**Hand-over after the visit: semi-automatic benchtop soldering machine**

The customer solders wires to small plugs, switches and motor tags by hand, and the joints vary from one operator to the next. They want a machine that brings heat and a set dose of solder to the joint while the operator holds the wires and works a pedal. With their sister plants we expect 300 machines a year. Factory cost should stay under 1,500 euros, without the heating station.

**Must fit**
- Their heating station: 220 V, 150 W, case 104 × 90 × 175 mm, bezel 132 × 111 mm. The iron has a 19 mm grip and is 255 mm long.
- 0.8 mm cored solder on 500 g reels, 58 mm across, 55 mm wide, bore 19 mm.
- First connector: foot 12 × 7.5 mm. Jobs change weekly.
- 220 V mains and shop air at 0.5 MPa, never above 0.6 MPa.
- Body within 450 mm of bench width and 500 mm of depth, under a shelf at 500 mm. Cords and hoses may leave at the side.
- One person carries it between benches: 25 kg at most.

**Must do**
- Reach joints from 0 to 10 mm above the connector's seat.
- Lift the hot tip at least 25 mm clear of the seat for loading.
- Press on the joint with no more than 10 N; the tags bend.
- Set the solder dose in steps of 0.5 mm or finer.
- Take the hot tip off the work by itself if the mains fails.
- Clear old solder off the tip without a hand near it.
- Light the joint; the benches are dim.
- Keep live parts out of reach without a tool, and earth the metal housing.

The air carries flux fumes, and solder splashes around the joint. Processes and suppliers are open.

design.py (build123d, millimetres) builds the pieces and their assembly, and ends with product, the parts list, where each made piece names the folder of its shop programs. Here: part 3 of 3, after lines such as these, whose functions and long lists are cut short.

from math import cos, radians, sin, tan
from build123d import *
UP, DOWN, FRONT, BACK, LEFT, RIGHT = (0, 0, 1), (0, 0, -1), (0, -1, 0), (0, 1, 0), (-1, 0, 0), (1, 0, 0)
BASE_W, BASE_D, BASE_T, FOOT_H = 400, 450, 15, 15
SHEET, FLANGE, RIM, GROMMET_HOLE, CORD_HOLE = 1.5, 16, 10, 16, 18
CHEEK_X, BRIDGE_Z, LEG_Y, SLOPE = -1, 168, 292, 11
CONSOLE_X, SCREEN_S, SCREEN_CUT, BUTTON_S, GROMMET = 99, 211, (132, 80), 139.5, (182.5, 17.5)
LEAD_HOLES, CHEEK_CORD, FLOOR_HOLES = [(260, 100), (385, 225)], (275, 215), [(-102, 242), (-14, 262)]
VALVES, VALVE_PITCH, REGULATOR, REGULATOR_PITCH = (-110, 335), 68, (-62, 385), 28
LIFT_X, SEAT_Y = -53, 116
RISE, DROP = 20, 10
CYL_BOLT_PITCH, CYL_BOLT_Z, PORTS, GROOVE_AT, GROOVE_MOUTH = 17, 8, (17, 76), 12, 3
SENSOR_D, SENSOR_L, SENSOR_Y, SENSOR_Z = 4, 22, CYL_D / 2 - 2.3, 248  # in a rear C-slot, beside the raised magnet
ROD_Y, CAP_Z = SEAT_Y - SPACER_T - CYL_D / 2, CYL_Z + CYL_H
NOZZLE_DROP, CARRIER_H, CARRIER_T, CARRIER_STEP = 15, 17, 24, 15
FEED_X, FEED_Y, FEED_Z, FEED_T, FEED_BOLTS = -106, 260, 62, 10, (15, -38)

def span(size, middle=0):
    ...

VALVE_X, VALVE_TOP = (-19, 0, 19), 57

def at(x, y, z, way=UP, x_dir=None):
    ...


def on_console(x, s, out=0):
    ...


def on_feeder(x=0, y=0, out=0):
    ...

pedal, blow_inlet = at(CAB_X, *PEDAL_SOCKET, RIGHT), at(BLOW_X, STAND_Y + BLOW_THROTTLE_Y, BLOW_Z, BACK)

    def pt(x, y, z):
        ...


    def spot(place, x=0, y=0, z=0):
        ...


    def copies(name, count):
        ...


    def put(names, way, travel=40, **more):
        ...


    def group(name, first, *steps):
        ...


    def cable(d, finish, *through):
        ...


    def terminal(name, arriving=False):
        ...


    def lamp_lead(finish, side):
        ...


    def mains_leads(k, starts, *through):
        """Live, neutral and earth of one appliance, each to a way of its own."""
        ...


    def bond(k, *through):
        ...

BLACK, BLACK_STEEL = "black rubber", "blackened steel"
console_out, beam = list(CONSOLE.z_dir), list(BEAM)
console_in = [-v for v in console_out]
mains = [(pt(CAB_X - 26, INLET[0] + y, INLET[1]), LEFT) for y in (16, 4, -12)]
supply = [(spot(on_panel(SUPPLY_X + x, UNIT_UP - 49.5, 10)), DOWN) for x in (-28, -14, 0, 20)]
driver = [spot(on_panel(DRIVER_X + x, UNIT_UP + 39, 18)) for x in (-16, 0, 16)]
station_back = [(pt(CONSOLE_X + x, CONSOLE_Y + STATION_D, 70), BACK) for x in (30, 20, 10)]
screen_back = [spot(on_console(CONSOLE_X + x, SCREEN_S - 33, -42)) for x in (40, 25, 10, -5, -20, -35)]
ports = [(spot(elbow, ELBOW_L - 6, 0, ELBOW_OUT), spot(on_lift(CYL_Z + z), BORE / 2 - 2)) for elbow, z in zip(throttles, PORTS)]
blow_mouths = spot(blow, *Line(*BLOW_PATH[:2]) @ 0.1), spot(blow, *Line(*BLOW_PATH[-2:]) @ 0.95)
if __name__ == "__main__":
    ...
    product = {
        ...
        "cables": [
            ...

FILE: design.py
            cable(3.5, BLACK, (spot(on_feeder(21, -8, -FEED_T - 28)), FRONT), (pt(-42, 230, 45), (1, 0.3, 0.4)), (pt(CHEEK_X, LEAD_HOLES[0][0], LEAD_HOLES[0][1] - 1.5), (1, 0, 0.4)),
                  (pt(150, 279, 182), (1, 0, 0.3)), (driver[2], DOWN)),
            cable(2.5, BLACK, (pt(LIFT_X + GROOVE_AT, ROD_Y + SENSOR_Y, SENSOR_Z), (0, 1, -0.6)), (pt(-42, 138, 238), (0, 1, -0.7)), (pt(-45, 152, 190), (-0.2, 0.3, -1)),
                  (pt(-44, 225, 55), (1, 0.6, 0.2)), (pt(CHEEK_X, LEAD_HOLES[0][0], LEAD_HOLES[0][1] + 1.8), (1, 0, 0.4)), (screen_back[5], console_out)),
            *mains_leads(0, mains), *mains_leads(1, supply[:3], ((165, 364, 58), (-1, -0.3, -0.3))), *mains_leads(2, station_back),
            bond(0, (pt(22, 412, 110), UP), (pt(8, 405, 165), (-0.3, 0, 1))), bond(2, (pt(62, 412, 5), BACK)),
            bond(1, (pt(55, 412, 50), UP), (pt(50, 365, 150), (0.3, 0, 1)), (pt(112, 400, 170), (0.5, 1, -0.5))),  # slack for lifting the cover off
            cable(4, "red plastic", supply[3], (pt(154, 352, 85), UP), (pt(154, 360, 175), UP), terminal("supply", True)),
            cable(4, "red plastic", terminal("driver"), (driver[0], DOWN)),
            cable(4, "red plastic", terminal("controller"), (pt(160, 345, 187), (-1, -0.3, 0)), (pt(140, 300, 205), FRONT), (screen_back[0], console_out)),
            cable(4, "grey plastic", terminal("outputs"), (pt(160, 362, 256), LEFT), (pt(124, 300, 215), (0, -1, -0.4)), (screen_back[1], console_out)),
            cable(4, "grey plastic", (driver[1], UP), (pt(150, 295, 192), LEFT), (screen_back[2], console_out)),
            *[cable(1.6, "grey plastic", (spot(on_console(CONSOLE_X + x, BUTTON_S, -38)), console_in), (spot(Pos(screen_back[3]), x / 2), console_out)) for x in span(10)],
            cable(3, "grey plastic", (spot(pedal, 0, 0, -12), LEFT), (pt(168, 262, 60), (0, -1, 0.6)), (pt(150, 255, 115), (-1, 0.3, 1)), (pt(85, 275, 160), (-0.3, 0, 1)), (screen_back[4], console_out)),
            lamp_lead("red plastic", -1), lamp_lead("black plastic", 1),
            *[cable(3, "grey plastic", terminal(name), (pt(155, 346 - 15 * k, 256), LEFT), (spot(at(CHEEK_X, *LEAD_HOLES[1], LEFT) * Rot(Z=120 * k), 1.8), LEFT),
                    (pt(VALVES[0] + x, VALVES[1] + 55, BRIDGE_Z + SHEET + 45), DOWN))
              for k, (name, x) in enumerate(zip(("lift", "nozzle", "blow"), VALVE_X[::-1]))],
        ],
        "order": [
            group("coupling", "Coupling", put("Spring seat", UP), put("Float spring", UP), put("Rod washer", UP)),
            group("needle", "Needle", put("Needle nose", FRONT)),
            group("cylinder", "Cylinder body, Cylinder cap, Piston", put(copies("Cap screw", 2), UP), put("Stop collar, Buffer", UP, 70), put("Collar locknut", UP),
                  put("@coupling", DOWN), put("Home sensor", UP, 50),
                  *[put(f"Throttle-{k}, Throttle needle-{k}, Throttle collar-{k}", RIGHT) for k in (1, 2)]),
            group("nozzle", "Twin cylinder, Twin rods", *[put(f"Throttle-{k}, Throttle needle-{k}, Throttle collar-{k}", LEFT) for k in (3, 4)],
                  put("Nozzle carrier", DOWN, 80), put(copies("Carrier screw", 2), DOWN), put("Nozzle holder", FRONT), put("Swivel disc", FRONT), put("Swivel screw", FRONT),
                  put("@needle", FRONT, 40), put("Needle knob", DOWN), put("Tube end-1", BACK)),
            group("stand", "Nozzle stand", put("@nozzle", BACK, 80), put(copies("Twin screw", 2), BACK), put("Blow tube", FRONT),
                  put("Blow throttle, Blow throttle needle", BACK), put("Tube screw, Limit screw", UP)),
            group("iron", "Iron holder", put("Iron grip, Iron tip, Iron handle, Cord guard", FRONT), put("Clamp cap", FRONT), put(copies("Clamp screw", 2), FRONT)),
            group("feeder", "Feeder body", put("Motor, Motor shaft", RIGHT), put(copies("Motor screw", 4), LEFT), put("Drive roller", LEFT), put("Roller set screw", DOWN, 10),
                  put("Wire guide", FRONT), put("Tube end-2", FRONT), put("Inlet guide", BACK), put("Pinch spring", FRONT, 70), put("Pinch lever", FRONT, path=[[0, -3, 0], [-30, 0, 0]]),
                  put("Lever pivot, Lever stop", LEFT), put("Pinch inner ring, Pinch roller", LEFT), put("Pinch screw", LEFT), put("Solder wire", BACK, 100)),
            group("electrics", "Mounting plate", put(copies("Standoff", 4) + copies("Driver nut", 2), RIGHT), put("Power supply, Stepper driver", LEFT),
                  put(copies("Supply screw", 2), RIGHT), put(copies("Driver screw", 2), LEFT), put("Interface board", LEFT), put(copies("Board screw", 4), LEFT)),
            group("lamp head", "Lamp cone", put("LED module", beam), put("Lamp barrel", beam), put("Lens", beam), put("Lamp ring", beam)),
            group("right wall", "Right wall", put("Foot nut-1, Foot nut-2", UP, 10), put("Cover nut-1, Cover nut-2", FRONT),
                  put(copies("Inlet nut", 2), LEFT), put(copies("Plate standoff", 4), RIGHT)),
            group("cheek", "Cheek", put("Foot nut-3, Foot nut-4", UP, 10), put("Cover nut-3, Cover nut-4", FRONT), put("Earth stud-1", LEFT)),
            group("left wall", "Left wall", put("Foot nut-5, Foot nut-6", UP, 10), put("Cover nut-5, Cover nut-6", FRONT)),
            group("floor", "Bridge floor", put(copies("Floor nut", 2), UP), put("Cover nut-7", FRONT)),
            group("cabinet", "Cabinet shell", put("Cover nut-8, Cover nut-9", FRONT), put(copies("Station nut", 4), console_in),
                  put("@cheek", DOWN, 280), put("@floor", DOWN, 200), put("@left wall", LEFT), put("@right wall", RIGHT), put("Slot trim", FRONT), put("Window trim", LEFT),
                  put("Cord bush-1", console_out), put("Cord bush-2, Grommet-1, Grommet-2", LEFT), put("Grommet-3, Grommet-4", DOWN),
                  put("Mains inlet, Pedal socket", RIGHT), put(copies("Inlet screw", 2), RIGHT), put("Socket nut", LEFT),
                  *[put(f"Earth {n}-1", RIGHT) for n in ("washer", "lug", "nut")],
                  put("Valve block", BACK, path=[[0, 0, 16], [0, 140, 0]]), put(copies("Valve screw", 2), DOWN), put("Filter regulator", DOWN),
                  put(copies("Regulator screw", 2), DOWN), put("Touchscreen, Screen foil, Screen glass", console_out, 60), put(copies("Screen clamp", 4), console_in),
                  put("Button body, Button cap", console_out, 60), put("Button nut", console_in, 45), put("Gooseneck", UP, 20), put("Lamp washer", DOWN), put("Lamp nut", DOWN)),
            group("cover", "Rear cover", put("Earth stud-2", BACK), *[put(f"Earth {n}-2", FRONT) for n in ("washer", "lug", "nut")]),
            {"put": ["Base plate-1"]}, put(copies("Foot", 4), DOWN), put(copies("Foot screw", 4), DOWN),
            put("Column", UP), put(copies("Column washer", 2), DOWN), put(copies("Column screw", 2), DOWN),
            put("Rail, Carriage", FRONT), put("Rail screw-1, Rail screw-3, End stop screw", FRONT), put("Rail screw-2", FRONT, aside={"Carriage-1": [0, 0, 38]}),
            put("Slide plate", FRONT), put(copies("Carriage screw", 4), FRONT), put("Cylinder spacer", FRONT), put("@cylinder", FRONT, 60), put(copies("Cylinder screw", 2), FRONT, 60),
            put("Stop locknut", UP), put("Stop bolt", UP, 50), put("@stand", UP, 380), put(copies("Stand washer", 2), DOWN), put(copies("Stand screw", 2), DOWN),
            put("Cross arm", FRONT, 80), put(copies("Arm screw", 2), FRONT), put("@iron", UP, 320), put("Holder washer", UP), put("Holder screw", UP),
            put("Jig", FRONT, 60), put(copies("Jig screw", 2), UP),
            put("@feeder, Reel post", UP, 130), put(copies("Feeder screw", 4), DOWN), put("Reel spindle", LEFT),
            put("Mains terminal block, Earth bar", UP), put(copies("Terminal screw", 4), UP), put("Earth washer-3", UP), put("Earth lug-3", UP), put("Earth screw", UP),
            put("@cabinet", UP, 400), put(copies("Cabinet washer", 6), DOWN), put(copies("Cabinet screw", 6), DOWN), put("@lamp head", beam, 12),
            put(["Station-1", "Station panel-1", "Station display-1", *copies("Station key", 3), "Rocker frame-1", "Rocker-1", "Station socket-1"], FRONT, 200),
            put(copies("Station screw", 4), console_out), put("@electrics", BACK, path=[[-13, 0, 0], [0, 200, 0]]), put(copies("Plate screw", 4), LEFT, path=[[-60, 0, 0], [0, 200, 0]]),
            put("@cover", BACK), put(copies("Cover screw", 9), BACK),
            put("Solder reel", LEFT, 120), put("Reel nut", LEFT, 70),
        ],
        "show": [  # the needle is down whenever the iron is, so that the solder's end never passes the iron's cone
            {"light": True, "move": {"lift": RISE}, "seconds": 0.9}, {"move": {"start": 3}, "seconds": 0.3},
            {"move": {"start": 0, "nozzle": -NOZZLE_DROP}, "seconds": 0.6}, {"move": {"lift": -DROP}, "seconds": 1},
            {"move": {"feed": 100, "reel": 23}, "seconds": 0.9}, {"move": {"feed": 25}, "seconds": 0.3}, {"move": {"lift": RISE}, "seconds": 0.9},
            {"move": {"nozzle": 0}, "seconds": 0.6}, {"move": {"lift": 0}, "seconds": 0.6},
        ],
        "spec": {"size": [406, BASE_D, 415], "grams": 20000, "volts": 220, "watts": 200, "hot": {"Iron tip-1": 380},
                 "loads": [{"in": "Cylinder body-1", "bar": 6}],
                 "flows": [{"of": "air", "bar": 6, "in": start, "out": end, "bore": 1.5} for start, end in (*ports, blow_mouths)]},
    }
